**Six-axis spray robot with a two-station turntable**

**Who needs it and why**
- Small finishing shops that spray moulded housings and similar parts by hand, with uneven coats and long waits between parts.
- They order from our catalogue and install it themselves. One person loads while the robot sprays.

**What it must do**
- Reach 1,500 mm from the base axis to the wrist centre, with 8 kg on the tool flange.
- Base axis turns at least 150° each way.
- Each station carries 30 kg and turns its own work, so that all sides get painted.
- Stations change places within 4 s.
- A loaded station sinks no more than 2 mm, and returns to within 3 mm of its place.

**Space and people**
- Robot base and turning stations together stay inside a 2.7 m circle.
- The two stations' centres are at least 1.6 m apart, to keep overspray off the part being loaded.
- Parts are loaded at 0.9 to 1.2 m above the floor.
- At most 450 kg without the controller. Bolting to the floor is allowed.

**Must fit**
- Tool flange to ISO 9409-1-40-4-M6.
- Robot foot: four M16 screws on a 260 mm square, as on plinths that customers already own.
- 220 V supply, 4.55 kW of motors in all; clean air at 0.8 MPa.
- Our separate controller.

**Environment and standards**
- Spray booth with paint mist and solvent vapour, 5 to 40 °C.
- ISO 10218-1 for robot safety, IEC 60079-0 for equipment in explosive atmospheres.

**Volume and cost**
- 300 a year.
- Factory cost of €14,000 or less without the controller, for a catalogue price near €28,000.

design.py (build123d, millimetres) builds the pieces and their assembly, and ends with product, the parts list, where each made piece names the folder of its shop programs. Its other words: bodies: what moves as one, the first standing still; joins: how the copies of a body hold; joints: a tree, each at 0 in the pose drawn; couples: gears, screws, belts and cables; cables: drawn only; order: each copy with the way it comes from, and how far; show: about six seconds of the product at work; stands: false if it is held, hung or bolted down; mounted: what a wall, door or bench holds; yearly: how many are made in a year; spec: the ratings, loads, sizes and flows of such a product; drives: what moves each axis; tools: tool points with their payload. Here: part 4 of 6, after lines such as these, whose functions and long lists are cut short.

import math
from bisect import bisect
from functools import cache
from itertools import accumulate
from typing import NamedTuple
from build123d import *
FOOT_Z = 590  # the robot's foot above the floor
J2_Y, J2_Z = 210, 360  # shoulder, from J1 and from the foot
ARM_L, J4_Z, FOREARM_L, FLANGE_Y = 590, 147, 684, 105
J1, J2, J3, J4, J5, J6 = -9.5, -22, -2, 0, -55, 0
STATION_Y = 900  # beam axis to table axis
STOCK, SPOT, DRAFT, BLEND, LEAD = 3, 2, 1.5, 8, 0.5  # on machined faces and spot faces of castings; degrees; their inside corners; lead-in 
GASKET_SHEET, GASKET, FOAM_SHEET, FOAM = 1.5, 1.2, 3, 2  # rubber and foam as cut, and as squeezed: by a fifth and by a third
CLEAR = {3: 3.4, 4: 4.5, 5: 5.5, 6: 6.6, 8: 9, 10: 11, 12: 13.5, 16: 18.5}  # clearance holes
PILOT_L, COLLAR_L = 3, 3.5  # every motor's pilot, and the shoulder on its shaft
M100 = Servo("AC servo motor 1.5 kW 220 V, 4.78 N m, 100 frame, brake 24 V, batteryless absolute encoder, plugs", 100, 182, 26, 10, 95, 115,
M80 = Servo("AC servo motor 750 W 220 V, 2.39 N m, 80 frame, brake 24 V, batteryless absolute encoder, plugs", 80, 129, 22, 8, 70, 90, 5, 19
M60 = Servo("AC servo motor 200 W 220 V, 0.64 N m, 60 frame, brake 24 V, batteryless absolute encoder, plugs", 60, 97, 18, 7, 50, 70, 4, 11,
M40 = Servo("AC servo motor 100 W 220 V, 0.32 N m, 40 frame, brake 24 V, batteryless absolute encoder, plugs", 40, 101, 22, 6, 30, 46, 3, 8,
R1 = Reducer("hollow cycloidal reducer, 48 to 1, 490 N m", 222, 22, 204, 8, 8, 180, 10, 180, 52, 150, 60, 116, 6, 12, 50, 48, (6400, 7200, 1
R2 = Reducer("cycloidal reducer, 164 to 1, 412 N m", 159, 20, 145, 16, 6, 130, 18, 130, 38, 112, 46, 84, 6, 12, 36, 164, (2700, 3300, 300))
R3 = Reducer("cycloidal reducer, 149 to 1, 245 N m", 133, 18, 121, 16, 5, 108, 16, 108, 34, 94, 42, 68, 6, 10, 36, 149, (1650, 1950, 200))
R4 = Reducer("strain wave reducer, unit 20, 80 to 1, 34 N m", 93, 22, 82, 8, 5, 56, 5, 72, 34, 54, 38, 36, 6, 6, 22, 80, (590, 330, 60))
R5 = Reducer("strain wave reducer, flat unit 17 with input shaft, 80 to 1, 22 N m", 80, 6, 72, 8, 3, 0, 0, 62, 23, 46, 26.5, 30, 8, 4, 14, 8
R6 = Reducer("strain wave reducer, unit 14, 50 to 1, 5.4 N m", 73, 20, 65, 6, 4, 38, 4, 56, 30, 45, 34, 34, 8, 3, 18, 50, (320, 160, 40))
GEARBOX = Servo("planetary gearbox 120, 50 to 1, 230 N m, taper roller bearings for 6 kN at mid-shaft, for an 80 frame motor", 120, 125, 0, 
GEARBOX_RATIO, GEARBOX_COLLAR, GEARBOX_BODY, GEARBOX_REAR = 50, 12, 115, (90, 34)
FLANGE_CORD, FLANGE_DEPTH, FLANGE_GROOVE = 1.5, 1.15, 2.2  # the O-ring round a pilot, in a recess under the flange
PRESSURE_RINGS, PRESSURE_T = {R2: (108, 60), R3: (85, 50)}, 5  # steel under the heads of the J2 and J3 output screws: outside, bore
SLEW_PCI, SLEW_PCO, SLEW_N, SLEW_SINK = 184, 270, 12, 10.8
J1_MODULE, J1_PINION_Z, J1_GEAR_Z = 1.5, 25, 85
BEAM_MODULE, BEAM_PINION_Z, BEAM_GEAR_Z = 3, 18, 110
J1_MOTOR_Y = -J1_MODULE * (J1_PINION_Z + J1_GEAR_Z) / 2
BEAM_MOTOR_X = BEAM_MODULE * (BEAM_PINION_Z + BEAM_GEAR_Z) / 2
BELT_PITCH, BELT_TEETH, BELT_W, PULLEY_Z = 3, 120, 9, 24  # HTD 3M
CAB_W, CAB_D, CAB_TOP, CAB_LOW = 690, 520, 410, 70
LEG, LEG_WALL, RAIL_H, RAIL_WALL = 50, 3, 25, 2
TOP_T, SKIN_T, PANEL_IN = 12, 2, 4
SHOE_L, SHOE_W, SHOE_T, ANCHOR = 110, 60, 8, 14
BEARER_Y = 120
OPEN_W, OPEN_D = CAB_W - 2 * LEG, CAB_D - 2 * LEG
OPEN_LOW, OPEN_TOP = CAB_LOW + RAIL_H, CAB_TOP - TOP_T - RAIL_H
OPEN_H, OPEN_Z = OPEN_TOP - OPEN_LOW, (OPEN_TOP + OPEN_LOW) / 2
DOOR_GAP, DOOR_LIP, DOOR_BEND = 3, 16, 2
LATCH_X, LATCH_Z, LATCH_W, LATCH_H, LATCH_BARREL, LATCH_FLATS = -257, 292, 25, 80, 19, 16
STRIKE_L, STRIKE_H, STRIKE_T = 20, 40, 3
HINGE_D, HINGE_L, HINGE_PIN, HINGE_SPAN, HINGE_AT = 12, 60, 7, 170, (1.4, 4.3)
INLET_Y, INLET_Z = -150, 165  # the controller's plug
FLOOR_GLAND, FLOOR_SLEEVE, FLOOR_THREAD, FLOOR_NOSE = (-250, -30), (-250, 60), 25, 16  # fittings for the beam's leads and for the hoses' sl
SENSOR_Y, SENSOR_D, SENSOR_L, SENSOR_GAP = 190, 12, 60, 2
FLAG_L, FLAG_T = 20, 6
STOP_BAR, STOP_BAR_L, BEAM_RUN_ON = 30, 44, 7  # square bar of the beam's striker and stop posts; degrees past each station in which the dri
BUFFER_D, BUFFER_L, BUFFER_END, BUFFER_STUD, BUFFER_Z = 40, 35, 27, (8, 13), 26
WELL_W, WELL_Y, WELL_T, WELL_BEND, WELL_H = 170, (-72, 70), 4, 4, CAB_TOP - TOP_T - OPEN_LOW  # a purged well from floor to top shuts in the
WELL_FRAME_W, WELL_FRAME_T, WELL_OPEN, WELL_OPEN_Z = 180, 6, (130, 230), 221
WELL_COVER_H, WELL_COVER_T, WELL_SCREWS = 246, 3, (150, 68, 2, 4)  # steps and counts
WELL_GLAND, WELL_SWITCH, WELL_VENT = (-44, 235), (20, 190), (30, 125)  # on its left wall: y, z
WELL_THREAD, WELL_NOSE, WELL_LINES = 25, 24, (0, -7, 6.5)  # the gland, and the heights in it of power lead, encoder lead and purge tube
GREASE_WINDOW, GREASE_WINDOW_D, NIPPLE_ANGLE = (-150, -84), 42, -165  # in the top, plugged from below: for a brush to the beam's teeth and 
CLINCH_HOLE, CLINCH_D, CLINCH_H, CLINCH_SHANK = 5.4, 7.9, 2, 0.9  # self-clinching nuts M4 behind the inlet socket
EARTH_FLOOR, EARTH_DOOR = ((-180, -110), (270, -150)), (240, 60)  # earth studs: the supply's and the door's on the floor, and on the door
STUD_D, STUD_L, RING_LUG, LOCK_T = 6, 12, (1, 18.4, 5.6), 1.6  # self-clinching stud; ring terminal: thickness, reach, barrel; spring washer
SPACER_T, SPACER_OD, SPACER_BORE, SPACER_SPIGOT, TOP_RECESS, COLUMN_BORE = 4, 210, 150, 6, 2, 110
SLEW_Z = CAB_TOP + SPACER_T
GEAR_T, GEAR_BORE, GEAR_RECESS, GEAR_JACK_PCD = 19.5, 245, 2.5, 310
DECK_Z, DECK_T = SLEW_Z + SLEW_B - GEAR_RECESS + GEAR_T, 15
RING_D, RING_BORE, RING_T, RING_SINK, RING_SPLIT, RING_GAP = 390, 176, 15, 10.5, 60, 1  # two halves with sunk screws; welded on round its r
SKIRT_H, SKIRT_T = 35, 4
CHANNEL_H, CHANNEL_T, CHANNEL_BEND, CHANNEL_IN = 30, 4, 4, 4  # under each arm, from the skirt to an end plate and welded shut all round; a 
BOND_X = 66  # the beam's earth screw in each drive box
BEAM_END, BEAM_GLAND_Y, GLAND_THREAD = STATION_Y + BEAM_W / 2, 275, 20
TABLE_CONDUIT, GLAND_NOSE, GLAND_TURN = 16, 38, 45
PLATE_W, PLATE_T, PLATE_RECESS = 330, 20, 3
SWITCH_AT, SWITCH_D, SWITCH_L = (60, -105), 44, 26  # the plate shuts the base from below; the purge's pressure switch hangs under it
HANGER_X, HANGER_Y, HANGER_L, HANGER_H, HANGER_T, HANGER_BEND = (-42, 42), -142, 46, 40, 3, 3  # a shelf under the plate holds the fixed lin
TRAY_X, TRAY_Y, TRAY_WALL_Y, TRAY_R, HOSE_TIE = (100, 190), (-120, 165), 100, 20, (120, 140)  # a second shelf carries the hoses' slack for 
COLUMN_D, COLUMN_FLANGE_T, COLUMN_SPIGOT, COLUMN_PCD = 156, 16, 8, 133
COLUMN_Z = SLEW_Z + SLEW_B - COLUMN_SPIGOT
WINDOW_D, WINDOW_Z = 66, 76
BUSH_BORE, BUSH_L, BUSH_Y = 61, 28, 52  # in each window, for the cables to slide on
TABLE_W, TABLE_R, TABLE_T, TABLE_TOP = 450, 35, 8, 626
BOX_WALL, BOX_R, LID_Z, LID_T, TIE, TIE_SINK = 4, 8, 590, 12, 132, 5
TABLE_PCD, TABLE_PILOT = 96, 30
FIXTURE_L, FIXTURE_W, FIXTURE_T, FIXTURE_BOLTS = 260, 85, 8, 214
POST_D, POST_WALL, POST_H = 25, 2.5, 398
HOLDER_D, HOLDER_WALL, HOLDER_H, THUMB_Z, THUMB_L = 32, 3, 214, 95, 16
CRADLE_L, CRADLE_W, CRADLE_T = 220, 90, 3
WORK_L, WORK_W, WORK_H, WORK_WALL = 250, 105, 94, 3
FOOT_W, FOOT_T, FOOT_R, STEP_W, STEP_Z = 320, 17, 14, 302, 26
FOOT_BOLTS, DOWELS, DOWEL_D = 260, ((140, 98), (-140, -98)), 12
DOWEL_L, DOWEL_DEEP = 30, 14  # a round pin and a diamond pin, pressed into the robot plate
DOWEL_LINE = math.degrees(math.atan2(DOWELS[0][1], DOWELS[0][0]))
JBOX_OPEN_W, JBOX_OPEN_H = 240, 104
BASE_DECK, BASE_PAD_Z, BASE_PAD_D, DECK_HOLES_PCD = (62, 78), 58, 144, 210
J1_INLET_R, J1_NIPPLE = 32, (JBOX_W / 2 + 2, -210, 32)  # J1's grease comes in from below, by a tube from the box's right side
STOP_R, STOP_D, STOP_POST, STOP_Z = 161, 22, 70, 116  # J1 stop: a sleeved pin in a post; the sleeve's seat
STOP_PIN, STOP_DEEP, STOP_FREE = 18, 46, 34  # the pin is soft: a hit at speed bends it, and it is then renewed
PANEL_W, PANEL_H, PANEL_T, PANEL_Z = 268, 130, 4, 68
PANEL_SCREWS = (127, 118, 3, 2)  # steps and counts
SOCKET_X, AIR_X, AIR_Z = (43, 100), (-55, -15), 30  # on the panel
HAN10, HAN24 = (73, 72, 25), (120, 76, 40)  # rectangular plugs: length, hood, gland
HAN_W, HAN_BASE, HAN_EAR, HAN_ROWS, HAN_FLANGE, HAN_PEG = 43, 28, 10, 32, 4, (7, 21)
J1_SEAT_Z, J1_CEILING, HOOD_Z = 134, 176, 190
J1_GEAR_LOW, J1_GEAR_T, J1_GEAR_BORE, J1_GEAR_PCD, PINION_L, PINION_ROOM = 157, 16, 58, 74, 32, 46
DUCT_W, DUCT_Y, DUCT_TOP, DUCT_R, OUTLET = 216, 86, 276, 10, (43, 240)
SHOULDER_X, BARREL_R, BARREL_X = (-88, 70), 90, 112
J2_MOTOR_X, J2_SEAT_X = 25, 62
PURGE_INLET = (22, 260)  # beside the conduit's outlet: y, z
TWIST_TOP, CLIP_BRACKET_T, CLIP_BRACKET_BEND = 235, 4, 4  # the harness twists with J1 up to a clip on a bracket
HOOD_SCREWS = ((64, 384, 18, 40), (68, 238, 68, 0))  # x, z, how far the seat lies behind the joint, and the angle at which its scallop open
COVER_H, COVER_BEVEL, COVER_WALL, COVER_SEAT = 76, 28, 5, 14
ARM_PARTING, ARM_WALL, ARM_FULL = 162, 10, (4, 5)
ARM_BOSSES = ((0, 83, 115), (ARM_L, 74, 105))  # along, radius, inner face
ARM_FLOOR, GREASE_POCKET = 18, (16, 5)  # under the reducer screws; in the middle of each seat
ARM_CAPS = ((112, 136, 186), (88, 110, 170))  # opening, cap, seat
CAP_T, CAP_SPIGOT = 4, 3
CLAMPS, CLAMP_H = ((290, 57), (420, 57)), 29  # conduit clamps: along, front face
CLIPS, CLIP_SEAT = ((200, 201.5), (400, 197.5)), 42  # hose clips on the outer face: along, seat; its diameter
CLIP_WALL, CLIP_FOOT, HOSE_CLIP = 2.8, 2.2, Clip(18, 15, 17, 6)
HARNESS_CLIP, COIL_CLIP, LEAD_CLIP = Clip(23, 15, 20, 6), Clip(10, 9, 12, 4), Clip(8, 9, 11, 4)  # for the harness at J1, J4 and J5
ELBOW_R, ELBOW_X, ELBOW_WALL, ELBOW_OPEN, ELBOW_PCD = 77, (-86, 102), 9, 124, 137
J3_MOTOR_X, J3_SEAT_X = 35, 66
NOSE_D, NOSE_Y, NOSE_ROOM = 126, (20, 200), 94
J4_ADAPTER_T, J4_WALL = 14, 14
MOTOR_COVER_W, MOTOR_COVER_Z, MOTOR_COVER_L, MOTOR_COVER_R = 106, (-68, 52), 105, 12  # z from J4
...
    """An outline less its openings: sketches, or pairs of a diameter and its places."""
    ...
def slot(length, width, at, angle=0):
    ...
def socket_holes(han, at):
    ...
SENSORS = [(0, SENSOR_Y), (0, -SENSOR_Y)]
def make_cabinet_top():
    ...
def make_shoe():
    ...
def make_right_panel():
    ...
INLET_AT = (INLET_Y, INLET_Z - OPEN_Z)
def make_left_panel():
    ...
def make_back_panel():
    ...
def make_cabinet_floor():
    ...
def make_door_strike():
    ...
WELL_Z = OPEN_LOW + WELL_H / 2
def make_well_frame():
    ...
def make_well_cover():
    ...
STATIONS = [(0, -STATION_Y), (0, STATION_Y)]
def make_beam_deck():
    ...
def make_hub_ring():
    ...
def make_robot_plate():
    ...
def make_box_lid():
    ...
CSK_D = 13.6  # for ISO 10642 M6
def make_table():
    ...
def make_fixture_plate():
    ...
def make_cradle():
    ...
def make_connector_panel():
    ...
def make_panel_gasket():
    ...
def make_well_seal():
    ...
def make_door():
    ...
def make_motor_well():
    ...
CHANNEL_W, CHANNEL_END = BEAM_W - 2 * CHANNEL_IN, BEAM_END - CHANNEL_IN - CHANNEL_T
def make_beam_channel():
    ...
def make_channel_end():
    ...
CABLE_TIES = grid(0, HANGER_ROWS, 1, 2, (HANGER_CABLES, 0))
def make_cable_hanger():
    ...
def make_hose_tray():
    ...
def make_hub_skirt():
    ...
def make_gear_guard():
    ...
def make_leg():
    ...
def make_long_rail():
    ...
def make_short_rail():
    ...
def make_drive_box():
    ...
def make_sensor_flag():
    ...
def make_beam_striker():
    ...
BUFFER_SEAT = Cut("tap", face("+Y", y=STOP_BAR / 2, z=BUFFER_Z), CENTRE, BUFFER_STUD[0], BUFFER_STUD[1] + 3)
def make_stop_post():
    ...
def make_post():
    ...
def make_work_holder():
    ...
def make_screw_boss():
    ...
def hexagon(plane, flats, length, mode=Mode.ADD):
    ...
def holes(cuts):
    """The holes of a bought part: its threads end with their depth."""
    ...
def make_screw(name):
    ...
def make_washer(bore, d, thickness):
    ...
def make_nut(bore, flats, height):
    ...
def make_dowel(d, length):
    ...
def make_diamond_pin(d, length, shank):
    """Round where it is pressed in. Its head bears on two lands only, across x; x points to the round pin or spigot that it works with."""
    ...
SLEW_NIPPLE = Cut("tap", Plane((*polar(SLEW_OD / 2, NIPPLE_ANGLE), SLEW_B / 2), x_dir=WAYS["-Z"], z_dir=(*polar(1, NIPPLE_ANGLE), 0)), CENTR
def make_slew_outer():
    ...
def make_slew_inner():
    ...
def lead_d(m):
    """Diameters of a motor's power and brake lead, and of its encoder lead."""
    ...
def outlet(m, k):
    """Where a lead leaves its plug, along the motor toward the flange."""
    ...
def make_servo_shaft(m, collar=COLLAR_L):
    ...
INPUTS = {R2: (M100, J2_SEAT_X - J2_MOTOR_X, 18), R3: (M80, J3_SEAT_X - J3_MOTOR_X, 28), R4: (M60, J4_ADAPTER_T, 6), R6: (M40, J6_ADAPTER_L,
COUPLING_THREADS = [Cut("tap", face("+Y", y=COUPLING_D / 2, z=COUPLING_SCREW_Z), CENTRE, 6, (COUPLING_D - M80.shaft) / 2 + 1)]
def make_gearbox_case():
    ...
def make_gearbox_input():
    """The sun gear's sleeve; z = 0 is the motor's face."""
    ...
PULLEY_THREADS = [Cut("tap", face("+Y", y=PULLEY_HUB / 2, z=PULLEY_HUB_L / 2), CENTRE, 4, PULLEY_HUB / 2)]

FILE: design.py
# ---------------------------------------------------------------- plugs and fittings: z = 0 is the wall
def han_key(han, key, by, mode):
    """The keyed corner of an insert: right for 1, left for -1. Neither hood goes on the other's socket, either way round."""
    block((key * (HAN_W / 2 - 10 + by), key * (HAN_W / 2 - 3)), (han[0] / 2 - 11 + by, han[0] / 2 - 4), (HAN_BASE, HAN_BASE + 10 + by), mode=mode)


def make_socket(han, key=1):
    with BuildPart() as part:
        extrude(slab(HAN_W, han[0] + 2 * HAN_EAR, 4), amount=HAN_FLANGE, dir=(0, 0, 1))
        extrude(slab(HAN_W, han[0], 5), amount=HAN_BASE, dir=(0, 0, 1))
        extrude(slab(HAN_W - 10, han[0] - 12, 3), amount=HAN_BASE + 10, dir=(0, 0, 1))  # the insert
        han_key(han, key, 0, Mode.SUBTRACT)
        for side in (-1, 1):  # pegs for the levers
            rod(face("+X", -HAN_W / 2 - 0.7, side * (han[0] / 2 - HAN_PEG[0]), HAN_PEG[1]), 5, HAN_W + 1.4)
        holes([Cut("drill", face("+Z", z=HAN_FLANGE), socket_holes(han, (0, 0)), CLEAR[4], HAN_FLANGE)])
    return part.part


def make_plug_hood(han, key=1):
    """The hood with its cable gland, and the two levers that lock it on the socket."""
    length, high, gland = han
    with BuildPart() as part:
        add(drafted(slab(HAN_W, length, 5), face("+Z", z=HAN_BASE), 24, taper=0))
        with BuildSketch(Plane.YZ):
            add(outline([(-length / 2, HAN_BASE + 20), (length / 2, HAN_BASE + 20), (length / 2 - 10, HAN_BASE + high - 16), (10 - length / 2, HAN_BASE + high - 16)], 4))
        extrude(amount=HAN_W / 2 - 1, both=True)
        hexagon(face("+Z", z=HAN_BASE + high - 16), gland, 6)
        with Locations((0, 0, HAN_BASE + high - 10)):
            add(turned([(gland - 1, 14, 3)], [(0, 14)]))
        extrude(slab(HAN_W - 9.6, length - 11.6, 3), amount=HAN_BASE + 10.2, dir=(0, 0, 1), mode=Mode.SUBTRACT)
        han_key(han, key, 0.2, Mode.ADD)
        for side in (-1, 1):
            block(both(HAN_W + 4), (side * (length / 2 - 1), side * (length / 2 + 3)), (HAN_BASE + 8, HAN_BASE + 22), 1)
            for x in (-1, 1):
                block((x * (HAN_W / 2 + 0.1), x * (HAN_W / 2 + 2)), (side * (length / 2 - 14), side * (length / 2 + 1)), (HAN_BASE - 12, HAN_BASE + 14))
            rod(face("+X", -HAN_W, side * (length / 2 - HAN_PEG[0]), HAN_PEG[1]), 5.2, 2 * HAN_W, Mode.SUBTRACT)
    return part.part


def make_fitting(thread, thread_l, flats, length, bore):
    """A screw-in fitting for conduit, cable or tube, with a hexagon under its nose."""
    with BuildPart() as part:
        with Locations((0, 0, -thread_l)):
            add(turned([(thread, thread_l), (flats - 1, thread_l + length, flats / 12)], [(0, thread_l + length)]))
        hexagon(face("+Z"), flats, length / 4)
        rod(face("+Z", z=-thread_l), bore, thread_l + length, Mode.SUBTRACT)
    return part.part


def make_well_gland():
    """Its insert has a hole for each line."""
    with BuildPart() as part:
        add(make_fitting(WELL_THREAD, 8, 29, WELL_NOSE, lead_d(M80)[0]))
        for z, d in zip(WELL_LINES[1:], (lead_d(M80)[1], PURGE_D)):
            rod(face("-Z", y=-z, z=WELL_NOSE), d, 2 * WELL_NOSE, Mode.SUBTRACT)
    return part.part


def make_screw_plug():
    with BuildPart() as part:
        with Locations((0, 0, -8)):
            add(turned([(PLUG_D, 8), (14, 11)], [(0, 11)]))
        hexagon(face("-Z", z=3), 5, 5, Mode.SUBTRACT)
    return part.part


def make_taper_plug():
    with BuildPart() as part:
        with Locations((0, 0, -8)):
            add(turned([(PLUG_D, 8)], [(0, 8)]))
        hexagon(face("-Z"), 5, 4, Mode.SUBTRACT)
    return part.part


def make_window_plug():
    """A cup with a rim, drawn as sold: the hole squeezes it."""
    return turned([(GREASE_WINDOW_D + 4, 2), (GREASE_WINDOW_D + 0.6, TOP_T + 1)], [(GREASE_WINDOW_D - 5, TOP_T - 1), (0, TOP_T + 1)])


def make_push_in(tube):
    with BuildPart() as part:
        add(make_fitting(PORT_D, 5, *PUSH_IN[tube], 3))
        rod(face("+Z", z=2), tube, PUSH_IN[tube][1], Mode.SUBTRACT)
    return part.part


def make_grease_nipple():
    """Its head points along x."""
    with BuildPart() as part:
        with Locations((0, 0, -5.5)):
            add(turned([(PORT_D, 6.5)], [(0, 6.5)]))
        hexagon(face("+Z", along="+Y"), 9, 12.5)
        with Locations(face("+X", z=8).location):
            add(spun([(0, 0), (3, 0), (3, 4.5), (2.45, 5.9), (2.45, 7.3), (3.25, 8.3), (3.25, 9.4), (1.6, 12), (0, 12)]))
        rod(face("+Z", z=-5.5), 2.5, 13.5, Mode.SUBTRACT)
    return part.part


GLAND_Z = RING_T + TABLE_CONDUIT / 2  # its nose is level with the conduit on the ring


def make_beam_gland():
    """A swivelling elbow; its nose points along x."""
    with BuildPart() as part:
        with Locations((0, 0, -9)):
            add(turned([(GLAND_THREAD, 9), (23, 9 + GLAND_Z + 12, 4)], [(0, 9 + GLAND_Z + 12)]))
        hexagon(face("+Z"), 24, 6)
        with Locations(face("+X", z=GLAND_Z).location):
            add(turned([(20, GLAND_NOSE - 16), (24, GLAND_NOSE, 2)], [(0, GLAND_NOSE)]))
        rod(face("+Z", z=-9), 15, 9 + GLAND_Z + 7, Mode.SUBTRACT)
        rod(face("+X", z=GLAND_Z), TABLE_CONDUIT, GLAND_NOSE, Mode.SUBTRACT)
    return part.part


def make_pressure_switch():
    with BuildPart() as part:
        with Locations((0, 0, -8)):
            add(turned([(PLUG_D, 14), (SWITCH_D, 8 + SWITCH_L, 3)], [(4, 14), (0, 8 + SWITCH_L)]))
        hexagon(face("+Z"), 17, 6)
        rod(face("+Z"), 4, 6, Mode.SUBTRACT)
    return part.part


def make_lead_joiner():
    """Socket and plug, mated; the leads run along x."""
    long, wide, high = JOINER
    with BuildPart() as part:
        block((-long / 2, long / 6), both(wide), (0, high), 1)
        block((0, long / 2), both(wide - 3), (1.5, high - 1.5), 1)
        extrude(slot(JOINER_SCREWS + 8, 8, (0, 0), 90), amount=JOINER_EAR, dir=(0, 0, 1))
        holes([Cut("drill", face("+Z", z=JOINER_EAR), grid(0, JOINER_SCREWS, 1), CLEAR[3], JOINER_EAR)])
    return part.part


def strap(bundle):
    """A cable tie drawn closed round an outline, with its head on top and its tail cut off; the lines run along z."""
    (long, high, wide), top = STRAP_HEAD, bundle.bounding_box().max.Y
    with BuildPart() as part:
        with BuildSketch():
            add(bundle)
            offset(amount=STRAP_T)
            add(bundle, mode=Mode.SUBTRACT)
        extrude(amount=STRAP_W / 2, both=True)
        block(both(long), (top + STRAP_T / 4, top + high), both(wide))
    return part.part


def shelf_strap(wide, high):
    """Round lines that lie on the hanger, whose underside is y = 0."""
    top = HANGER_T + high
    return strap(pierced(slab(wide, 2 * top, high / 2 - 0.1), slab(2 * wide, 2 * top, 0, (0, -top))))


def make_cable_tie():
    return shelf_strap(2 * ROBOT_CABLE, ROBOT_CABLE)


def make_hose_tie():
    return shelf_strap(BUNDLE_D, BUNDLE_D)


def make_bundle_tie():
    return strap(disc(BUNDLE_D - 2 * STRAP_BITE))


ON_CONDUIT = (CONDUIT_D + BUNDLE_D) / 2  # from the conduit's middle to that of the hoses


def make_conduit_tie():
    return strap(pear(CONDUIT_D / 2 - STRAP_BITE, BUNDLE_D / 2 - STRAP_BITE, (0, ON_CONDUIT)))


def make_motor_tie():
    """Round the J6 motor, whose corners are open, and over its two leads."""
    half, flat, (x, y, _) = M40.frame / 2, M40.frame / 2 - 5, outlet(M40, 1)
    side = [(half, -flat), (half, flat), (x + 2, y + lead_d(M40)[1] / 2 - STRAP_BITE)]
    return strap(outline([(flat, -half), *side, *[(-a, b) for a, b in side[::-1]], (-flat, -half)]).rotate(Axis.Z, -90))


def make_conduit_clamp():
    """A saddle on a flat foot; the conduit runs along y."""
    with BuildPart() as part:
        extrude(slab(20, 2 * CLAMP_SCREW + 14, 4), amount=6, dir=(0, 0, 1))
        with BuildSketch(Plane.XZ):
            add(slab(20, 12, 0, (0, 6)))
            add(disc(CONDUIT_D + 10, (0, CLAMP_H)))
            add(disc(CONDUIT_D + 1, (0, CLAMP_H)), mode=Mode.SUBTRACT)
        extrude(amount=11, both=True)
        holes([Cut("drill", face("+Z", z=6), grid(0, 2 * CLAMP_SCREW, 1), CLEAR[5], 6)])
    return part.part


def make_clip(clip):
    """Band and lining as one; the lines run along y."""
    high, end = clip_high(clip), clip.reach + clip.wide / 2
    with BuildPart() as part:
        with BuildSketch(Plane.XZ):
            add(disc(2 * high, (0, high)))
            add(slab(end, CLIP_FOOT, 0, (end / 2, CLIP_FOOT / 2)))
            add(disc(clip.bore, (0, high)), mode=Mode.SUBTRACT)
        extrude(amount=clip.wide / 2, both=True)
        fillet(part.edges().filter_by(Axis.Z).group_by(Axis.X)[-1], 0.4 * clip.wide)
        rod(face("+Z", clip.reach), clip.screw + 0.4, CLIP_FOOT, Mode.SUBTRACT)
    return part.part


def make_beam_buffer():
    """A hollow barrel on a stud, which a key turns through its nose."""
    (d, length), end, wall = BUFFER_STUD, BUFFER_END / 2, 6
    with BuildPart() as part:
        with BuildSketch(Plane.XZ):
            with BuildLine():
                Polyline((end - wall, wall), (0, wall), (0, -length), (d / 2 - 0.8, -length), (d / 2, 0.8 - length), (d / 2, 0), (end, 0))
                ThreePointArc((end, 0), (BUFFER_D / 2, BUFFER_L / 2), (end, BUFFER_L))
                Line((end, BUFFER_L), (end - wall, BUFFER_L))
                ThreePointArc((end - wall, BUFFER_L), (BUFFER_D / 2 - wall - 1, (BUFFER_L + wall) / 2), (end - wall, wall))
            make_face()
        revolve(axis=Axis.Z)
        hexagon(face("-Z", z=wall), 5, 4, Mode.SUBTRACT)
    return part.part


def make_stop_sleeve():
    """Its bore is drawn as sold; the pin stretches it."""
    return make_washer(STOP_PIN - 0.5, STOP_D, STOP_FREE)


def make_clinch_nut():
    return spun([(2, -CLINCH_SHANK), (CLINCH_HOLE / 2, -CLINCH_SHANK), (CLINCH_HOLE / 2, 0), (CLINCH_D / 2, 0), (CLINCH_D / 2, CLINCH_H), (2, CLINCH_H)])


def make_earth_stud():
    return spun([(0, 0), (STUD_D / 2, 0), (STUD_D / 2, STUD_L - 0.6), (STUD_D / 2 - 0.6, STUD_L), (0, STUD_L)])


def make_ring_terminal():
    """The wire leaves along x."""
    thickness, reach, barrel = RING_LUG
    with BuildPart() as part:
        with BuildSketch():
            Circle(6)
            Rectangle(reach - 5.6, 0.85 * barrel, align=(Align.MIN, Align.CENTER))
            Circle(3.2, mode=Mode.SUBTRACT)
        extrude(amount=thickness)
        with BuildSketch(face("-X", reach, z=barrel / 2)):
            Circle(barrel / 2)
            Circle(barrel / 2 - thickness, mode=Mode.SUBTRACT)
        extrude(amount=6.2)
    return part.part


def make_sensor():
    """The sensing face is z = 0."""
    with BuildPart() as part:
        rod(face("-Z"), SENSOR_D, SENSOR_L)
        rod(face("-Z", z=-SENSOR_L), SENSOR_D - 2, 12)
    return part.part


def make_thumb_screw():
    with BuildPart() as part:
        add(spun([(0, -THUMB_L), (2.5, -THUMB_L), (3, 0.5 - THUMB_L), (3, 0), (6, 0), (6, 6), (11, 6), (12, 7), (12, 11), (11, 12), (0, 12)]))
    return part.part


def make_hinge_half(pin):
    """Half a weld-on bullet hinge, from z = 0 up; the other half is turned over."""
    with BuildPart() as part:
        rod(face("+Z"), HINGE_D, HINGE_L / 2)
        fillet(part.edges().sort_by(Axis.Z)[-1], HINGE_D * 0.36)
        rod(face("-Z"), HINGE_PIN, 20) if pin else rod(face("+Z"), HINGE_PIN + 0.2, 22, Mode.SUBTRACT)
    return part.part


LATCH_DEEP, TONGUE_T, TONGUE_L, LATCH_SQUARE = DOOR_LIP + STRIKE_T + 1, 3, 29, 8  # the tongue clears the welded strike by 1
LATCH_THREADS = [Cut("tap", face("-Z", z=-LATCH_DEEP - TONGUE_T + 0.2), CENTRE, 5, 13)]


def make_latch_body():
    with BuildPart() as part:
        rod(face("-Z"), LATCH_BARREL, LATCH_DEEP - 1)
        block(both(LATCH_FLATS), both(LATCH_W), (-LATCH_DEEP, 0), mode=Mode.INTERSECT)
        with BuildSketch():
            add(slab(LATCH_W, LATCH_H / 2, 2))
            add(slot(LATCH_H - 10, LATCH_W, (0, 15 - LATCH_H / 2), 90))
        extrude(amount=5)
        holes([Cut("drill", face("+Z", z=5), CENTRE, 13.2, LATCH_DEEP + 5), Cut("drill", face("+Z", z=5), CENTRE, 16.2, 3)])
    return part.part


def make_latch_plug():
    with BuildPart() as part:
        add(spun([(0, 5), (8, 5), (8, 2.1), (6.5, 2.1), (6.5, -LATCH_DEEP), (0, -LATCH_DEEP)]))
        block(both(LATCH_SQUARE), both(LATCH_SQUARE), (0.2 - LATCH_DEEP - TONGUE_T, 0))
        block(both(2), both(9), (0, 5), mode=Mode.SUBTRACT)  # for the key
        holes(LATCH_THREADS)
    return part.part


def make_latch_tongue():
    return plate(pierced(slot(TONGUE_L + 8, 16, (4 - TONGUE_L / 2, 0)), slab(LATCH_SQUARE + 0.1, LATCH_SQUARE + 0.1)), TONGUE_T)


GUN_PORTS = (20, 36, 52)  # pilot air, atomising air and paint, along the gun
GUN_THREADS = [Cut("tap", face("-X", -GUN_W / 2), [(0, -z) for z in GUN_SCREWS], 6, 12)]


def make_spray_gun():
    """Its axis is z, the air cap up."""
    with BuildPart() as part:
        block(both(GUN_W), both(GUN_W), (10, BRACKET_L), 3)
        add(spun([(0, GUN_FROM - 14), (7, GUN_FROM - 14), (7, GUN_FROM - 4), (4, GUN_FROM - 4), (4, GUN_FROM), (12, GUN_FROM), (14, GUN_FROM + 2), (14, 10), (12, 10), (12, 70),
                  (17, 70), (17, 84), (14, 88), (5, 90), (2, 94), (0.6, 94), (0.6, 84), (0, 84)]))  # needle knob, piston, head, air cap and nozzle
        for side in (-1, 1):  # the air cap's horns
            block((side * 9, side * 14), both(6), (86, 100), 1.5)
        with Locations(face("-Y", z=GUN_PORTS[2] - 4).location):  # fan knob
            add(turned([(8, 30), (14, 46)], [(0, 46)]))
        for z in GUN_PORTS:
            hexagon(face("+X", GUN_W / 2, z=z), 13, 6)
            rod(face("+X", GUN_W / 2, z=z), 12, 20)
        holes(GUN_THREADS)
    return part.part


def make_workpiece():
    """A moulded housing, open below, with two lugs and two dimples."""
    with BuildPart() as part:
        add(drafted(slab(WORK_L, WORK_W, 8), face("+Z"), WORK_H, radii=(4, 0), taper=1))
        add(drafted(slab(WORK_L - 2 * WORK_WALL, WORK_W - 2 * WORK_WALL, 5), face("+Z"), WORK_H - WORK_WALL, taper=1), mode=Mode.SUBTRACT)
        for side in (-1, 1):
            block((side * (WORK_L / 2 - 20), side * (WORK_L / 2 - 6)), (-WORK_W / 2 - 16, 2.5 - WORK_W / 2), (WORK_H - 30, WORK_H - 4), 3)
            rod(face("-Z", side * WORK_L / 4, z=WORK_H), 40, 1.5, Mode.SUBTRACT)
    return part.part


# ================================================================ places
def on(frame, plane, turn=0):
    return frame * plane.location * Rot(0, 0, turn)


GROUND, BASE = Location(), Pos(0, 0, FOOT_Z)
TURRET = BASE * Rot(0, 0, J1)

ARM = TURRET * Pos(0, J2_Y, J2_Z) * Rot(J2, 0, 0)
ELBOW = ARM * Pos(0, 0, ARM_L) * Rot(J3, 0, 0)
FOREARM = ELBOW * Pos(0, 0, J4_Z) * Rot(0, J4, 0)
WRIST = FOREARM * Pos(0, FOREARM_L, 0) * Rot(J5, 0, 0)
FLANGE = WRIST * Rot(0, J6, 0)
TABLES = [Pos(*at) for at in STATIONS]
CORNERS = grid(CAB_W - LEG, CAB_D - LEG)
RAIL_Z = (CAB_LOW + RAIL_H / 2, OPEN_TOP + RAIL_H / 2)

DOOR = face("+Y", y=-CAB_D / 2, z=OPEN_Z).location
LATCH = face("-Y", LATCH_X, -CAB_D / 2, LATCH_Z).location
HINGES = [Pos(OPEN_W / 2 - HINGE_AT[0], -CAB_D / 2 - HINGE_AT[1], OPEN_Z + side * HINGE_SPAN / 2) for side in (-1, 1)]
LEFT_PANEL = face("+X", PANEL_IN - CAB_W / 2, z=OPEN_Z).location
INLET_PLUG = face("-X", PANEL_IN - CAB_W / 2, INLET_Y, INLET_Z).location
FLOOR_FITTINGS = [face("-Z", *FLOOR_GLAND, OPEN_LOW - SKIN_T).location, Pos(*FLOOR_SLEEVE, OPEN_LOW)]
STOPS = [Rot(0, 0, side * (90 - BEAM_RUN_ON)) * Pos(SENSOR_Y, -side * (STOP_BAR + BUFFER_L), CAB_TOP) * Rot(0, 0, 90 - side * 90) for side in (1, -1)]
BUFFERS = [on(at, BUFFER_SEAT.plane) for at in STOPS]
FLAG_Z = DECK_Z - STOP_BAR_L - FLAG_T
WELL_FRONT = face("-Y", BEAM_MOTOR_X, WELL_Y[0] - WELL_FRAME_T, WELL_OPEN_Z).location
WELL_GLAND_AT, WELL_SWITCH_AT, WELL_VENT_AT = (face("-X", BEAM_MOTOR_X - WELL_W / 2, *at).location for at in (WELL_GLAND, WELL_SWITCH, WELL_VENT))
ARMS = [Rot(0, 0, turn) for turn in (0, 180)]
BONDS = [at * Pos(BOND_X, -STATION_Y, DECK_Z + DECK_T) * Rot(0, 0, 180) for at in ARMS]
GLANDS = [at * Pos(0, -BEAM_GLAND_Y, DECK_Z + DECK_T) * Rot(0, 0, GLAND_TURN) for at in ARMS]
TRAY = Pos(0, 0, FOOT_Z - PLATE_T - HANGER_H)
HANGER = TRAY * Pos(0, HANGER_Y)
SWITCH = face("-Z", *SWITCH_AT, FOOT_Z - PLATE_T).location
NIPPLES = [Pos(0, 0, SLEW_Z) * SLEW_NIPPLE.plane.location, on(BASE, J1_NIPPLE_HOLE.plane)]
GREASE_FITTINGS = [on(BASE, face("-Z", J1_INLET_R, z=TUBE_Z)), on(BASE, face("-X", JBOX_OPEN_W / 2, *J1_NIPPLE[1:]))]
GEARBOX_AT = Pos(BEAM_MOTOR_X, 0, CAB_TOP - TOP_T) * Rot(0, 0, 180)
BEAM_SHAFT = GEARBOX_AT * Rot(0, 0, 180 / BEAM_PINION_Z)
BEAM_MOTOR = GEARBOX_AT * Pos(0, 0, -GEARBOX.length)
PANEL_FACE = on(BASE, PANEL.offset(GASKET + PANEL_T))
SOCKETS = [PANEL_FACE * Pos(x, 0) for x in SOCKET_X]
AIR_FITTINGS, AIR_THREAD_L = [PANEL_FACE * Pos(x, AIR_Z) for x in AIR_X], 18
EARTHS = [at * Rot(0, 0, 180) for at in (*[Pos(*at, OPEN_LOW) for at in EARTH_FLOOR], DOOR * Pos(*EARTH_DOOR, SKIN_T))]

J1_GEAR_AT = on(TURRET, face("+Z", z=J1_GEAR_LOW), -90)
J1_MOTOR_AT = on(TURRET, face("-Z", y=J1_MOTOR_Y, z=HOOD_Z), 180)
J1_SHAFT = J1_MOTOR_AT * Rot(0, 0, 90 + 180 / J1_PINION_Z)
J2_MOTOR = on(TURRET, on_shoulder("+X", J2_MOTOR_X), 180)
J3_MOTOR = on(ELBOW, face("+X", J3_MOTOR_X))
J4_MOTOR = on(ELBOW, on_nose("+Y", NOSE_Y[0]))
J5_MOTOR = on(FOREARM, on_fork("-X", J5_MOTOR_Y), 90)
J6_MOTOR = on(WRIST, face("+Y", y=WRIST_FRONT - PILOT_L), -90)
TABLE_MOTORS = [table * Pos(0, 0, LID_Z - R4.flange - J4_ADAPTER_T) * Rot(0, 0, turn) for table, turn in zip(TABLES, (0, 180))]
CARTRIDGES = [J4_MOTOR, *TABLE_MOTORS]  # one motor, adapter and reducer serve J4 and both tables
HALF_TOOTH = Rot(0, 0, 180 / PULLEY_Z)
PULLEY_X = FORK_X[0] - R5.flange - LEAD
J5_INPUT = on(FOREARM, face("+X", FORK_X[0] - R5.flange, FOREARM_L)) * HALF_TOOTH.inverse()
PULLEYS = [J5_MOTOR * HALF_TOOTH * Pos(0, 0, FORK_X[0] - PULLEY_X), on(FOREARM, face("-X", PULLEY_X, FOREARM_L)) * HALF_TOOTH]

CASE = {R1: on(TURRET, face("-Z", z=J1_SEAT_Z)), R2: on(TURRET, on_shoulder("+X", J2_SEAT_X)), R3: on(ELBOW, face("+X", J3_SEAT_X)),
        R5: on(FOREARM, face("+X", FORK_X[0] - R5.flange, FOREARM_L)), R6: on(WRIST, face("+Y", y=J6_SEAT_Y))}
OUTPUT = {R1: on(BASE, face("-Z", z=J1_SEAT_Z)), R2: on(ARM, face("+X", J2_SEAT_X)), R3: on(ARM, face("+X", J3_SEAT_X, z=ARM_L)),
          R5: on(WRIST, face("+X", FORK_X[0] - R5.flange)), R6: on(FLANGE, face("+Y", y=J6_SEAT_Y))}
FLANGE_RING_Z = FLANGE_DEPTH - FLANGE_CORD / 2
R4_CASES = [at * Pos(0, 0, J4_ADAPTER_T) for at in CARTRIDGES]
R4_OUTPUTS = [on(FOREARM, face("+Y", y=J4_SEAT_Y - R4.flange)), *R4_CASES[1:]]
WAVE_FACES = [*[at * Pos(0, 0, R4.out_z) for at in R4_OUTPUTS], OUTPUT[R6] * Pos(0, 0, R6.out_z)]
SHAFT_AT = on(FOREARM, face("+Y", y=SHAFT_Y))
SHOULDER_JOINT, ELBOW_JOINT = on(TURRET, on_shoulder("-X", SHOULDER_X[0])), on(ELBOW, face("-X", ELBOW_X[0]))
MOTOR_JOINT, SIDE_JOINTS = on(ELBOW, on_nose("-Y", NOSE_Y[0])), [on(FOREARM, on_fork(way)) for way in ("-X", "+X")]
CAPS = [on(ARM, face("+X", cap[2] - CAP_SPIGOT, z=boss[0])) for cap, boss in zip(ARM_CAPS, ARM_BOSSES)]
CLAMPS_AT = [on(ARM, face("+Y", ARM_PARTING, y, z)) for z, y in CLAMPS]
CLIPS_AT = [on(ARM, face("+X", x, -CLIP_SHIFT, z)) for z, x in CLIPS]
OUTLET_AT, INLET_FITTING = on(TURRET, face("+X", DUCT_W / 2 - SPOT, *OUTLET)), on(ELBOW, face("+X", INLET_X, *INLET))
GLAND_PLATE = on(ELBOW, PORT_FACE.offset(GASKET))
PIVOT_AT = on(FOREARM, face("+X", PIVOT_X, FOREARM_L))
TOOL = on(FLANGE, face("+Y", y=FLANGE_Y))
TOOL_PINS = [on(TOOL, face("-Z", *at, BRACKET_T, "+Y")) for at in ring(TOOL_PCD, 2)]
GUN = TOOL * Pos(BRACKET_X + GUN_W / 2, 0, 0)
POST_Z = TABLE_TOP + FIXTURE_T
HOLDER_SHIFT = (HOLDER_D - 2 * HOLDER_WALL - POST_D) / 2  # the thumb screw draws the holder against the post
HOLDERS = [table * Pos(HOLDER_SHIFT, 0, POST_Z + POST_H - HOLDER_H) for table in TABLES]
WORK_Z = POST_Z + POST_H + CRADLE_T + WORK_WALL - WORK_H
PURGE_FITTING = on(TURRET, face("+X", DUCT_W / 2 - SPOT, *PURGE_INLET))
GREASE_PLUGS = [on(frame, cuts[0].plane.offset(-1)) for frame, cuts in ((TURRET, J2_GREASE), (ELBOW, J3_GREASE))]
JOINER_PLACE = on(FOREARM, face("+X", FORK_X[1], *JOINER_AT))
COIL_JOINER = on(ELBOW, face("-X", PORT_X + GASKET, COIL_Y, COIL_JOINER_Z, "+Z"))
HARNESS_CLIPS = [on(BASE, BASE_CLIP_SEAT) * Pos(-HARNESS_CLIP.reach, 0), on(TURRET, face("+Y", y=CLIP_BRACKET.origin.Y, z=TWIST_TOP, along="-X"))]
COIL_CLIPS = [on(ELBOW, face("-X", PORT_X + GASKET, COIL_Y, COIL_CLIP_Z)), on(SHAFT_AT, SHAFT_CLIP_SEAT)]
LEAD_CLIP_AT = on(FOREARM, LEAD_CLIP_SEAT)
LEAD_BUSHES = [on(SHAFT_AT, face("-X", LEAD_BUSH_L - SHAFT_D / 2 - 1, z=SHAFT_WINDOW)), PIVOT_AT * Pos(0, 0, PIVOT_L - LEAD_BUSH_L)]
BREATHERS = [MOTOR_JOINT * Pos(PURGE_X, PURGE_Z, GASKET + MOTOR_COVER_L),
             *[on(frame, cut.plane) for frame, cut in ((BASE, BASE_VENT), (TURRET, HOOD_VENT_HOLE), (TURRET, SHOULDER_VENT), (ELBOW, ELBOW_VENT), (WRIST, WRIST_VENT))], WELL_VENT_AT]


def on_run(frame, start, end, share, up=(1, 0, 0)):
    """A tie's place on a straight run; its y looks up as nearly as it can."""
    way = Vector(end) - Vector(start)
    return on(frame, Plane(Vector(start) + way * share, x_dir=Vector(up).cross(way), z_dir=way))


# The hoses are tied on the tray, near the middle of J1's swing, and on the turret's conduit. Between the two ties they lie along the tray and stand out in a loop:
# 950 in all. At the ends of its range J1 needs 650 and 750 of that, and 150 for the bends.
CONDUIT_RUN = ((234, *OUTLET), (234, J2_Y - 10, J2_Z - 15))  # on the turret
HOSE_LOOP, HOSE_RISE = ((112, -255, -48), (245, -215, -25)), ((262, -110, 90), (CONDUIT_RUN[0][0] + ON_CONDUIT, 10, 218))  # on the base, on the turret
GUN_HOSES = (GUN_W / 2 + 130, 0, GUN_PORTS[1])
CONDUIT_TIES = [on_run(TURRET, *CONDUIT_RUN, 0.6), on_run(ELBOW, (INLET_X + 2 * FITTING_L, *INLET), (0, *INLET), 0, (0, *polar(1, 120)))]
HOSE_ARCH = ((ARM * Pos(312, 66, ARM_L)).position, (CONDUIT_TIES[1] * Pos(0, ON_CONDUIT, -185)).position)  # from the lower arm over to the elbow
BUNDLE_TIES = [on_run(BASE, *HOSE_LOOP, 0.5, WAYS["+Z"]), on_run(TURRET, *HOSE_RISE, 0.6), on(GUN, face("-X", *GUN_HOSES)), on_run(GROUND, *HOSE_ARCH, 0.3)]


def lift(z):
    return Pos(0, 0, z)


def seats(frame, z, at, flip=False):
    """Places of screws whose heads bear at the height z of a frame; flipped, they go in upward."""
    return [frame * Pos(*p, z) * Rot(180 * flip, 0, 0) for p in at]


def cap_screw(m, length):
    return f"ISO4762 M{m}x{length}"


def case_screws(r, length):
    return cap_screw(r.screw, length), seats(CASE[r], r.flange, case_holes(r))


def motor_screws(m, frame, length):
    return cap_screw(m.screw, length), seats(frame, -m.flange, motor_holes(m), True)


def input_screw(r, frame, length):
    m, _, grip = INPUTS[r]
    return cap_screw(m.end_screw, length), seats(frame, m.reach + grip, CENTRE)


def clip_screws(clip, length, *frames):
    return cap_screw(clip.screw, length), [at * Pos(clip.reach, 0, CLIP_FOOT) for at in frames]


def set_screw(frame, threads, shaft, length):
    cut = threads[0]
    return f"ISO4026 M{cut.d}x{length}", [frame * cut.plane.offset(shaft / 2 + length - cut.plane.origin.Y).location]


PINION_WASHERS = {M80: (6.6, 22, 2), GEARBOX: (9, 28, 3)}  # DIN 440
NUT_H = {6: 5.2, 8: 6.8}  # ISO 4032
# Cap screws are of class 12.9. All screws go in with medium threadlocker, which also seals the threads that are tapped through.
SCREWS = {
    "latch": (cap_screw(5, 10), seats(LATCH, -LATCH_DEEP - TONGUE_T, CENTRE, True)),
    "inlet": (cap_screw(4, 8), seats(INLET_PLUG, HAN_FLANGE, socket_holes(HAN24, (0, 0)))),
    "gearbox": motor_screws(GEARBOX, GEARBOX_AT, 25),
    "beam motor": motor_screws(M80, BEAM_MOTOR, 20),
    "beam coupling": set_screw(BEAM_MOTOR, COUPLING_THREADS, M80.shaft, 8),
    "beam pinion": (cap_screw(8, 20), seats(BEAM_SHAFT, GEARBOX_COLLAR + BEAM_PINION_HUB + PINION_WASHERS[GEARBOX][2], CENTRE)),
    "beam gear": (cap_screw(10, 40), seats(GROUND, SLEW_Z + SLEW_SINK, ring(SLEW_PCO, SLEW_N, 0), True)),
    "beam bearing": (cap_screw(10, 35), seats(GROUND, CAB_TOP - TOP_T, ring(SLEW_PCI, SLEW_N // 2, 0), True)),
    "column": (cap_screw(10, 35), seats(GROUND, COLUMN_Z + COLUMN_SEAT, ring(SLEW_PCI, SLEW_N // 2))),
    "well cover": (cap_screw(5, 12), seats(WELL_FRONT, FOAM + WELL_COVER_T, grid(*WELL_SCREWS))),
    "hub ring": (cap_screw(10, 35), seats(GROUND, DECK_Z + DECK_T + RING_T - RING_SINK, ring(SLEW_PCO, SLEW_N))),
    "beam earth": (cap_screw(STUD_D, 16), [at * lift(RING_LUG[0] + LOCK_T) for at in BONDS]),
    "robot plate": (cap_screw(10, 25), seats(BASE, -10.5, ring(COLUMN_PCD, 8))),
    **{f"{name} {k}": value for k in (1, 2) for name, value in {
        "table motor": motor_screws(M60, CARTRIDGES[k], 16),
        "table input": input_screw(R4, CARTRIDGES[k], 16),
        "table drive": (cap_screw(5, 45), seats(CARTRIDGES[k], 0, case_holes(R4), True)),
        "tie": (cap_screw(8, 130), seats(TABLES[k - 1], LID_Z + LID_T - TIE_SINK, grid(TIE, TIE))),
        "table hub": (cap_screw(6, 16), seats(TABLES[k - 1], TABLE_TOP - TABLE_T - 6.5, output_holes(R4))),
        "table": ("ISO10642 M6x20", seats(TABLES[k - 1], TABLE_TOP - (CSK_D - 2.24 * 6) / 2, ring(TABLE_PCD, 4))),
        "fixture": ("ISO4017 M8x16", seats(TABLES[k - 1], POST_Z, [(FIXTURE_BOLTS / 2, 0)])),
        "fixture stud": (cap_screw(8, 30), seats(TABLES[k - 1], POST_Z + 14, [(-FIXTURE_BOLTS / 2, 0)]))}.items()},
    "foot": (cap_screw(16, 45), seats(BASE, STEP_Z - SPOT, grid(FOOT_BOLTS, FOOT_BOLTS))),
    "panel": (cap_screw(5, 12), seats(PANEL_FACE, 0, grid(*PANEL_SCREWS))),
    "sockets": (cap_screw(4, 8), [p for at in SOCKETS for p in seats(at, HAN_FLANGE, socket_holes(HAN10, (0, 0)))]),
    "cable tube": (cap_screw(5, 16), seats(BASE, TUBE_Z, ring(TUBE_PCD, 4), True)),
    "base clip": clip_screws(HARNESS_CLIP, 10, HARNESS_CLIPS[0]),
    "turret clip": clip_screws(HARNESS_CLIP, 10, HARNESS_CLIPS[1]),
    "clip bracket": (cap_screw(5, 10), seats(TURRET, HOOD_Z + CLIP_BRACKET_T, CLIP_BRACKET_AT)),
    "J1 gear": (cap_screw(5, 20), seats(J1_GEAR_AT, J1_GEAR_T - 5.5, ring(J1_GEAR_PCD, 6))),
    "J1 case": case_screws(R1, 35),
    "J1 output": (cap_screw(12, 35), seats(BASE, BASE_PAD_Z, output_holes(R1), True)),
    "J1 pinion": (cap_screw(6, 16), seats(J1_SHAFT, COLLAR_L + PINION_L + PINION_WASHERS[M80][2], CENTRE)),
    "J1 motor": motor_screws(M80, J1_MOTOR_AT, 16),
    "hood top": (cap_screw(6, 30), seats(on(TURRET, face("-Y")), HOOD_SCREWS[0][2], HOOD_AT[0])),
    "hood low": (cap_screw(6, 80), seats(on(TURRET, face("-Y")), HOOD_SCREWS[1][2], HOOD_AT[1])),
    "J2 case": case_screws(R2, 30),
    "J2 motor": motor_screws(M100, J2_MOTOR, 20),
    "J2 input": input_screw(R2, J2_MOTOR, 30),
    "J2 output": (cap_screw(12, 40), seats(OUTPUT[R2], R2.out_z + ARM_FLOOR + PRESSURE_T, output_holes(R2))),
    "shoulder cover": (cap_screw(5, 25), seats(SHOULDER_JOINT, GASKET + COVER_SEAT, [p for p, _ in COVER_AT])),
    "caps": (cap_screw(4, 12), [p for at, cap in zip(CAPS, ARM_CAPS) for p in seats(at, CAP_SPIGOT + CAP_T, cap_holes(cap))]),
    "clamps": (cap_screw(5, 16), [p for at in CLAMPS_AT for p in seats(at, 6, grid(0, 2 * CLAMP_SCREW, 1))]),
    "clips": clip_screws(HOSE_CLIP, 10, *CLIPS_AT),
    "J3 case": case_screws(R3, 30),
    "J3 motor": motor_screws(M80, J3_MOTOR, 16),
    "J3 input": input_screw(R3, J3_MOTOR, 40),
    "J3 output": (cap_screw(10, 40), seats(OUTPUT[R3], R3.out_z + ARM_FLOOR + PRESSURE_T, output_holes(R3))),
    "elbow cover": (cap_screw(4, 20), seats(ELBOW_JOINT, GASKET + ELBOW_COVER_T - 4.5, ring(ELBOW_PCD, 6))),
    "J4 motor": motor_screws(M60, J4_MOTOR, 16),
    "J4 input": input_screw(R4, J4_MOTOR, 16),
    "J4 drive": (cap_screw(5, 50), seats(J4_MOTOR, 0, case_holes(R4), True)),
    "J4 output": (cap_screw(6, 30), seats(SHAFT_AT, SHAFT_WEB, output_holes(R4))),
    "plate clip": clip_screws(COIL_CLIP, 8, COIL_CLIPS[0]),
    "shaft clip": clip_screws(COIL_CLIP, 8, COIL_CLIPS[1]),
    "coil joiner": (cap_screw(3, 10), seats(COIL_JOINER, JOINER_EAR, grid(0, JOINER_SCREWS, 1))),
    "gland plate": (cap_screw(4, 20), seats(GLAND_PLATE, GLAND_PLATE_T, PORT_SCREWS)),
    "motor cover": (cap_screw(6, 60), seats(MOTOR_JOINT, GASKET + MOTOR_COVER_SEAT, MOTOR_COVER_AT)),
    "forearm": (cap_screw(6, 25), seats(SHAFT_AT, SHAFT_L + ROOT_T, ring(ROOT_PCD, 8))),
    "J5 case": (cap_screw(3, 12), seats(CASE[R5], 0, case_holes(R5), True)),
    "J5 output": (cap_screw(4, 16), seats(OUTPUT[R5], R5.out_z + WRIST_SEAT_X - J5_OUT_X, output_holes(R5))),
    "J5 motor": motor_screws(M40, J5_MOTOR, 10),
    "J5 plate": (cap_screw(4, 10), seats(on(FOREARM, on_fork("-X", J5_MOTOR_Y)), J5_PLATE_T, grid(*J5_PLATE_SCREWS))),
    "motor pulley": set_screw(PULLEYS[0], PULLEY_THREADS, M40.shaft, 5),
    "J5 pulley": set_screw(PULLEYS[1], PULLEY_THREADS, M40.shaft, 5),
    "pivot": (cap_screw(4, 12), seats(PIVOT_AT, PIVOT_L, ring(PIVOT_PCD, 4))),
    "joiner": (cap_screw(3, 10), seats(JOINER_PLACE, JOINER_EAR, grid(0, JOINER_SCREWS, 1))),
    "lead clip": clip_screws(LEAD_CLIP, 8, LEAD_CLIP_AT),
    **{name: (cap_screw(4, 16), seats(at, GASKET + SIDE_SEAT, [p for p, _ in SIDE_AT])) for name, at in zip(("belt cover", "pivot cover"), SIDE_JOINTS)},
    "J6 motor": motor_screws(M40, J6_MOTOR, 12),
    "J6 input": input_screw(R6, J6_MOTOR, 12),
    "J6 case": case_screws(R6, 40),
    "J6 output": (cap_screw(3, 12), seats(TOOL, -TOOL_SINK, output_holes(R6))),
    "bracket": (cap_screw(6, 16), seats(TOOL, BRACKET_T, ring(TOOL_PCD, 4))),
    "gun": (cap_screw(6, 16), seats(on(TOOL, face("-X", BRACKET_X - BRACKET_T)), 0, [(0, -z) for z in GUN_SCREWS])),
}
SCREW_NAMES = {"ISO4762": "Cap screw", "ISO4017": "Hexagon bolt", "ISO10642": "Countersunk screw", "ISO4026": "Set screw"}


def screws(name):
    """All copies of one size."""
    return [place * make_screw(name) for size, places in SCREWS.values() if size == name for place in places]


def screw_name(size):
    kind, thread = size.split()
    return f"{SCREW_NAMES[kind]} {thread}"


def bolts(*uses):
    """The names of the copies that serve these uses."""
    names, count = {}, {}
    for use, (size, places) in SCREWS.items():
        first, count[size] = count.get(size, 0), count.get(size, 0) + len(places)
        names[use] = [f"{screw_name(size)}-{k + 1}" for k in range(first, count[size])]
    return [name for use in uses for name in names[use]]


if __name__ == "__main__":
    assembly = Compound(children=[
        *each(make_shoe(), [Pos(x, y) * Rot(0, 0, 180 * (x < 0)) for x, y in CORNERS]),  # Shoe
        *each(make_leg(), [Pos(x, y, SHOE_T) for x, y in CORNERS]),  # Leg
        *each(make_long_rail(), [face("+X", -OPEN_W / 2, side * (CAB_D - LEG) / 2, z).location for z in RAIL_Z for side in (-1, 1)]),  # Long rail
        *each(make_long_rail(), [on(GROUND, face("+X", -OPEN_W / 2, side * BEARER_Y, CAB_TOP - TOP_T - LEG / 2), 90) for side in (-1, 1)]),  # Long rail

        *each(make_short_rail(), [face("+Y", side * (CAB_W - LEG) / 2, -OPEN_D / 2, z).location for z in RAIL_Z for side in (-1, 1)]),  # Short rail
        lift(CAB_TOP - TOP_T) * make_cabinet_top(),  # Cabinet top-1
        Pos(*GREASE_WINDOW, CAB_TOP - TOP_T - 2) * make_window_plug(),  # Window plug-1
        lift(CAB_TOP) * make_gear_guard(),  # Gear guard-1
        *each(make_stop_post(), STOPS),  # Stop post
        *each(make_beam_buffer(), BUFFERS),  # Beam buffer
        lift(OPEN_LOW - SKIN_T) * make_cabinet_floor(),  # Cabinet floor-1
        face("-Y", BEAM_MOTOR_X, WELL_Y[1], WELL_Z).location * make_motor_well(),  # Motor well-1
        WELL_FRONT * lift(-WELL_FRAME_T) * make_well_frame(),  # Well frame-1
        WELL_FRONT * make_well_seal(),  # Well seal-1
        WELL_FRONT * lift(FOAM) * make_well_cover(),  # Well cover-1
        WELL_GLAND_AT * make_well_gland(),  # Well gland-1
        LEFT_PANEL * make_left_panel(),  # Left panel-1
        *each(make_clinch_nut(), seats(LEFT_PANEL, SKIN_T, socket_holes(HAN24, INLET_AT))),  # Clinch nut
        face("+X", CAB_W / 2 - PANEL_IN - SKIN_T, z=OPEN_Z).location * make_right_panel(),  # Right panel-1
        face("-Y", y=CAB_D / 2 - PANEL_IN, z=OPEN_Z).location * make_back_panel(),  # Back panel-1
        face("+Y", (STRIKE_L - OPEN_W) / 2, DOOR_LIP - CAB_D / 2, LATCH_Z).location * make_door_strike(),  # Door strike-1
        DOOR * make_door(),  # Door-1
        *each(make_hinge_half(True), [at * Rot(180, 0, 0) for at in HINGES]),  # Hinge pin half
        *each(make_hinge_half(False), HINGES),  # Hinge door half
        LATCH * make_latch_body(),  # Latch body-1
        LATCH * make_latch_plug(),  # Latch plug-1
        LATCH * lift(-SKIN_T - 4) * make_nut(LATCH_BARREL, 22, 4),  # Latch nut-1
        LATCH * lift(-LATCH_DEEP - TONGUE_T) * make_latch_tongue(),  # Latch tongue-1
        *each(make_earth_stud(), [at * lift(-SKIN_T) for at in EARTHS]),  # Earth stud
        *each(make_ring_terminal(), EARTHS + BONDS),  # Earth terminal
        *each(make_washer(6.1, 11.8, LOCK_T), [at * lift(RING_LUG[0]) for at in EARTHS + BONDS]),  # Spring washer
        *each(make_nut(6, 10, NUT_H[6]), [at * lift(RING_LUG[0] + LOCK_T) for at in EARTHS]),  # Nut M6
        INLET_PLUG * make_socket(HAN24),  # Inlet socket-1
        INLET_PLUG * make_plug_hood(HAN24),  # Inlet plug-1
        *each(make_fitting(FLOOR_THREAD, 10, 30, FLOOR_NOSE, 19), FLOOR_FITTINGS),  # Floor fitting
        *each(make_nut(FLOOR_THREAD, 32, 5), [at * lift(-SKIN_T - 5) for at in FLOOR_FITTINGS]),  # Floor fitting nut
        *each(make_sensor(), [Pos(*at, FLAG_Z - SENSOR_GAP) for at in SENSORS]),  # Beam sensor
        *each(make_nut(SENSOR_D, 17, 4), [Pos(*at, CAB_TOP - TOP_T - 4) for at in SENSORS]),  # Sensor nut
        GEARBOX_AT * make_gearbox_case(),  # Gearbox case-1
        BEAM_SHAFT * make_servo_shaft(GEARBOX, GEARBOX_COLLAR),  # Gearbox output-1
        BEAM_MOTOR * make_gearbox_input(),  # Gearbox input-1
        BEAM_SHAFT * lift(GEARBOX_COLLAR) * make_beam_pinion(),  # Beam pinion-1
        BEAM_SHAFT * lift(GEARBOX_COLLAR + BEAM_PINION_HUB) * make_washer(*PINION_WASHERS[GEARBOX]),  # Washer M8-1
        lift(CAB_TOP - TOP_RECESS) * make_bearing_spacer(),  # Bearing spacer-1
        lift(SLEW_Z) * make_slew_inner(),  # Beam bearing inner ring-1
        lift(SLEW_Z) * make_slew_outer(),  # Beam bearing outer ring-1
        *each(make_grease_nipple(), NIPPLES),  # Grease nipple
        lift(DECK_Z - GEAR_T) * make_beam_gear(),  # Beam gear-1
        lift(COLUMN_Z) * make_column(),  # Column-1
        *each(make_window_bush(), [face(way, y=side * BUSH_Y, z=COLUMN_Z + WINDOW_Z).location for way, side in (("-Y", -1), ("+Y", 1))]),  # Window bush
        lift(FOOT_Z - PLATE_T) * make_robot_plate(),  # Robot plate-1
        HANGER * make_cable_hanger(),  # Cable hanger-1
        *each(make_cable_tie(), [on(HANGER, face("-Y", *at)) for at in CABLE_TIES]),  # Cable tie
        TRAY * make_hose_tray(),  # Hose tray-1
        on(TRAY, face("+X", *HOSE_TIE)) * make_hose_tie(),  # Hose tie-1
        *each(make_bundle_tie(), BUNDLE_TIES),  # Bundle tie
        *each(make_conduit_tie(), CONDUIT_TIES),  # Conduit tie
        *each(make_pressure_switch(), [SWITCH, WELL_SWITCH_AT]),  # Pressure switch
        BASE * Pos(*DOWELS[0], -DOWEL_DEEP) * make_dowel(DOWEL_D, DOWEL_L),  # Foot dowel-1
        BASE * Pos(*DOWELS[1], -DOWEL_DEEP) * Rot(0, 0, DOWEL_LINE) * make_diamond_pin(DOWEL_D, DOWEL_L, DOWEL_DEEP),  # Foot diamond pin-1
        lift(DECK_Z) * make_beam_deck(),  # Beam deck-1
        lift(DECK_Z - SKIRT_H) * make_hub_skirt(),  # Hub skirt-1
        *each(make_hub_ring(), [lift(DECK_Z + DECK_T) * Rot(0, 0, RING_SPLIT + turn) for turn in (0, 180)]),  # Hub ring
        Pos(*SENSORS[1], DECK_Z - STOP_BAR_L) * make_beam_striker(),  # Beam striker-1
        Pos(*SENSORS[1], FLAG_Z) * make_sensor_flag(),  # Sensor flag-1
        *each(make_beam_channel(), [at * lift(DECK_Z - CHANNEL_H) for at in ARMS[::-1]]),  # Beam channel
        *each(make_channel_end(), [on(at, face("+Y", y=CHANNEL_END, z=DECK_Z)) for at in ARMS[::-1]]),  # Channel end
        *each(make_beam_gland(), GLANDS),  # Beam gland
        *each(make_drive_box(), [at * lift(DECK_Z + DECK_T) for at in TABLES]),  # Drive box
        *each(make_box_lid(), [at * lift(LID_Z) for at in TABLES]),  # Box lid
        *each(make_table_hub(), [at * lift(TABLE_HUB_Z) for at in TABLES]),  # Table hub
        *each(make_table(), [at * lift(TABLE_TOP - TABLE_T) for at in TABLES]),  # Table
        *each(make_fixture_plate(), [at * lift(TABLE_TOP) for at in TABLES]),  # Fixture plate
        *each(make_nut(8, 13, NUT_H[8]), [at * Pos(-FIXTURE_BOLTS / 2, 0, POST_Z) for at in TABLES]),  # Nut M8
        *each(make_post(), [at * lift(POST_Z) for at in TABLES]),  # Post
        *each(make_work_holder(), HOLDERS),  # Work holder
        *each(make_screw_boss(), [on(at, face("+X", HOLDER_D / 2 - HOLDER_WALL, z=THUMB_Z)) for at in HOLDERS]),  # Screw boss
        *each(make_cradle(), [at * lift(HOLDER_H) for at in HOLDERS]),  # Cradle
        *each(make_thumb_screw(), [on(at, face("+X", POST_D / 2 - HOLDER_SHIFT + THUMB_L, z=THUMB_Z)) for at in HOLDERS]),  # Thumb screw
        TABLES[0] * lift(WORK_Z) * make_workpiece(),  # Raw workpiece-1
        TABLES[1] * lift(WORK_Z) * make_workpiece(),  # Painted workpiece-1
        BASE * make_base(),  # Base-1
        BASE * Pos(0, STOP_R, STOP_Z - STOP_DEEP) * make_j1_stop_pin(),  # J1 stop pin-1
        BASE * Pos(0, STOP_R, STOP_Z) * make_stop_sleeve(),  # J1 stop sleeve-1
        *each(make_taper_plug(), [*GREASE_PLUGS, *seats(BASE, BASE_DECK[1], DECK_HOLES.at)]),  # Taper plug
        *each(make_push_in(GREASE_TUBE), GREASE_FITTINGS),  # Grease fitting
        PURGE_FITTING * make_push_in(PURGE_D),  # Purge fitting-1
        on(BASE, PANEL) * make_panel_gasket(),  # Panel gasket-1
        PANEL_FACE * lift(-PANEL_T) * make_connector_panel(),  # Connector panel-1
        SOCKETS[0] * make_socket(HAN10),  # Base socket-1
        SOCKETS[0] * make_plug_hood(HAN10),  # Base plug-1
        SOCKETS[1] * make_socket(HAN10, -1),  # Encoder socket-1
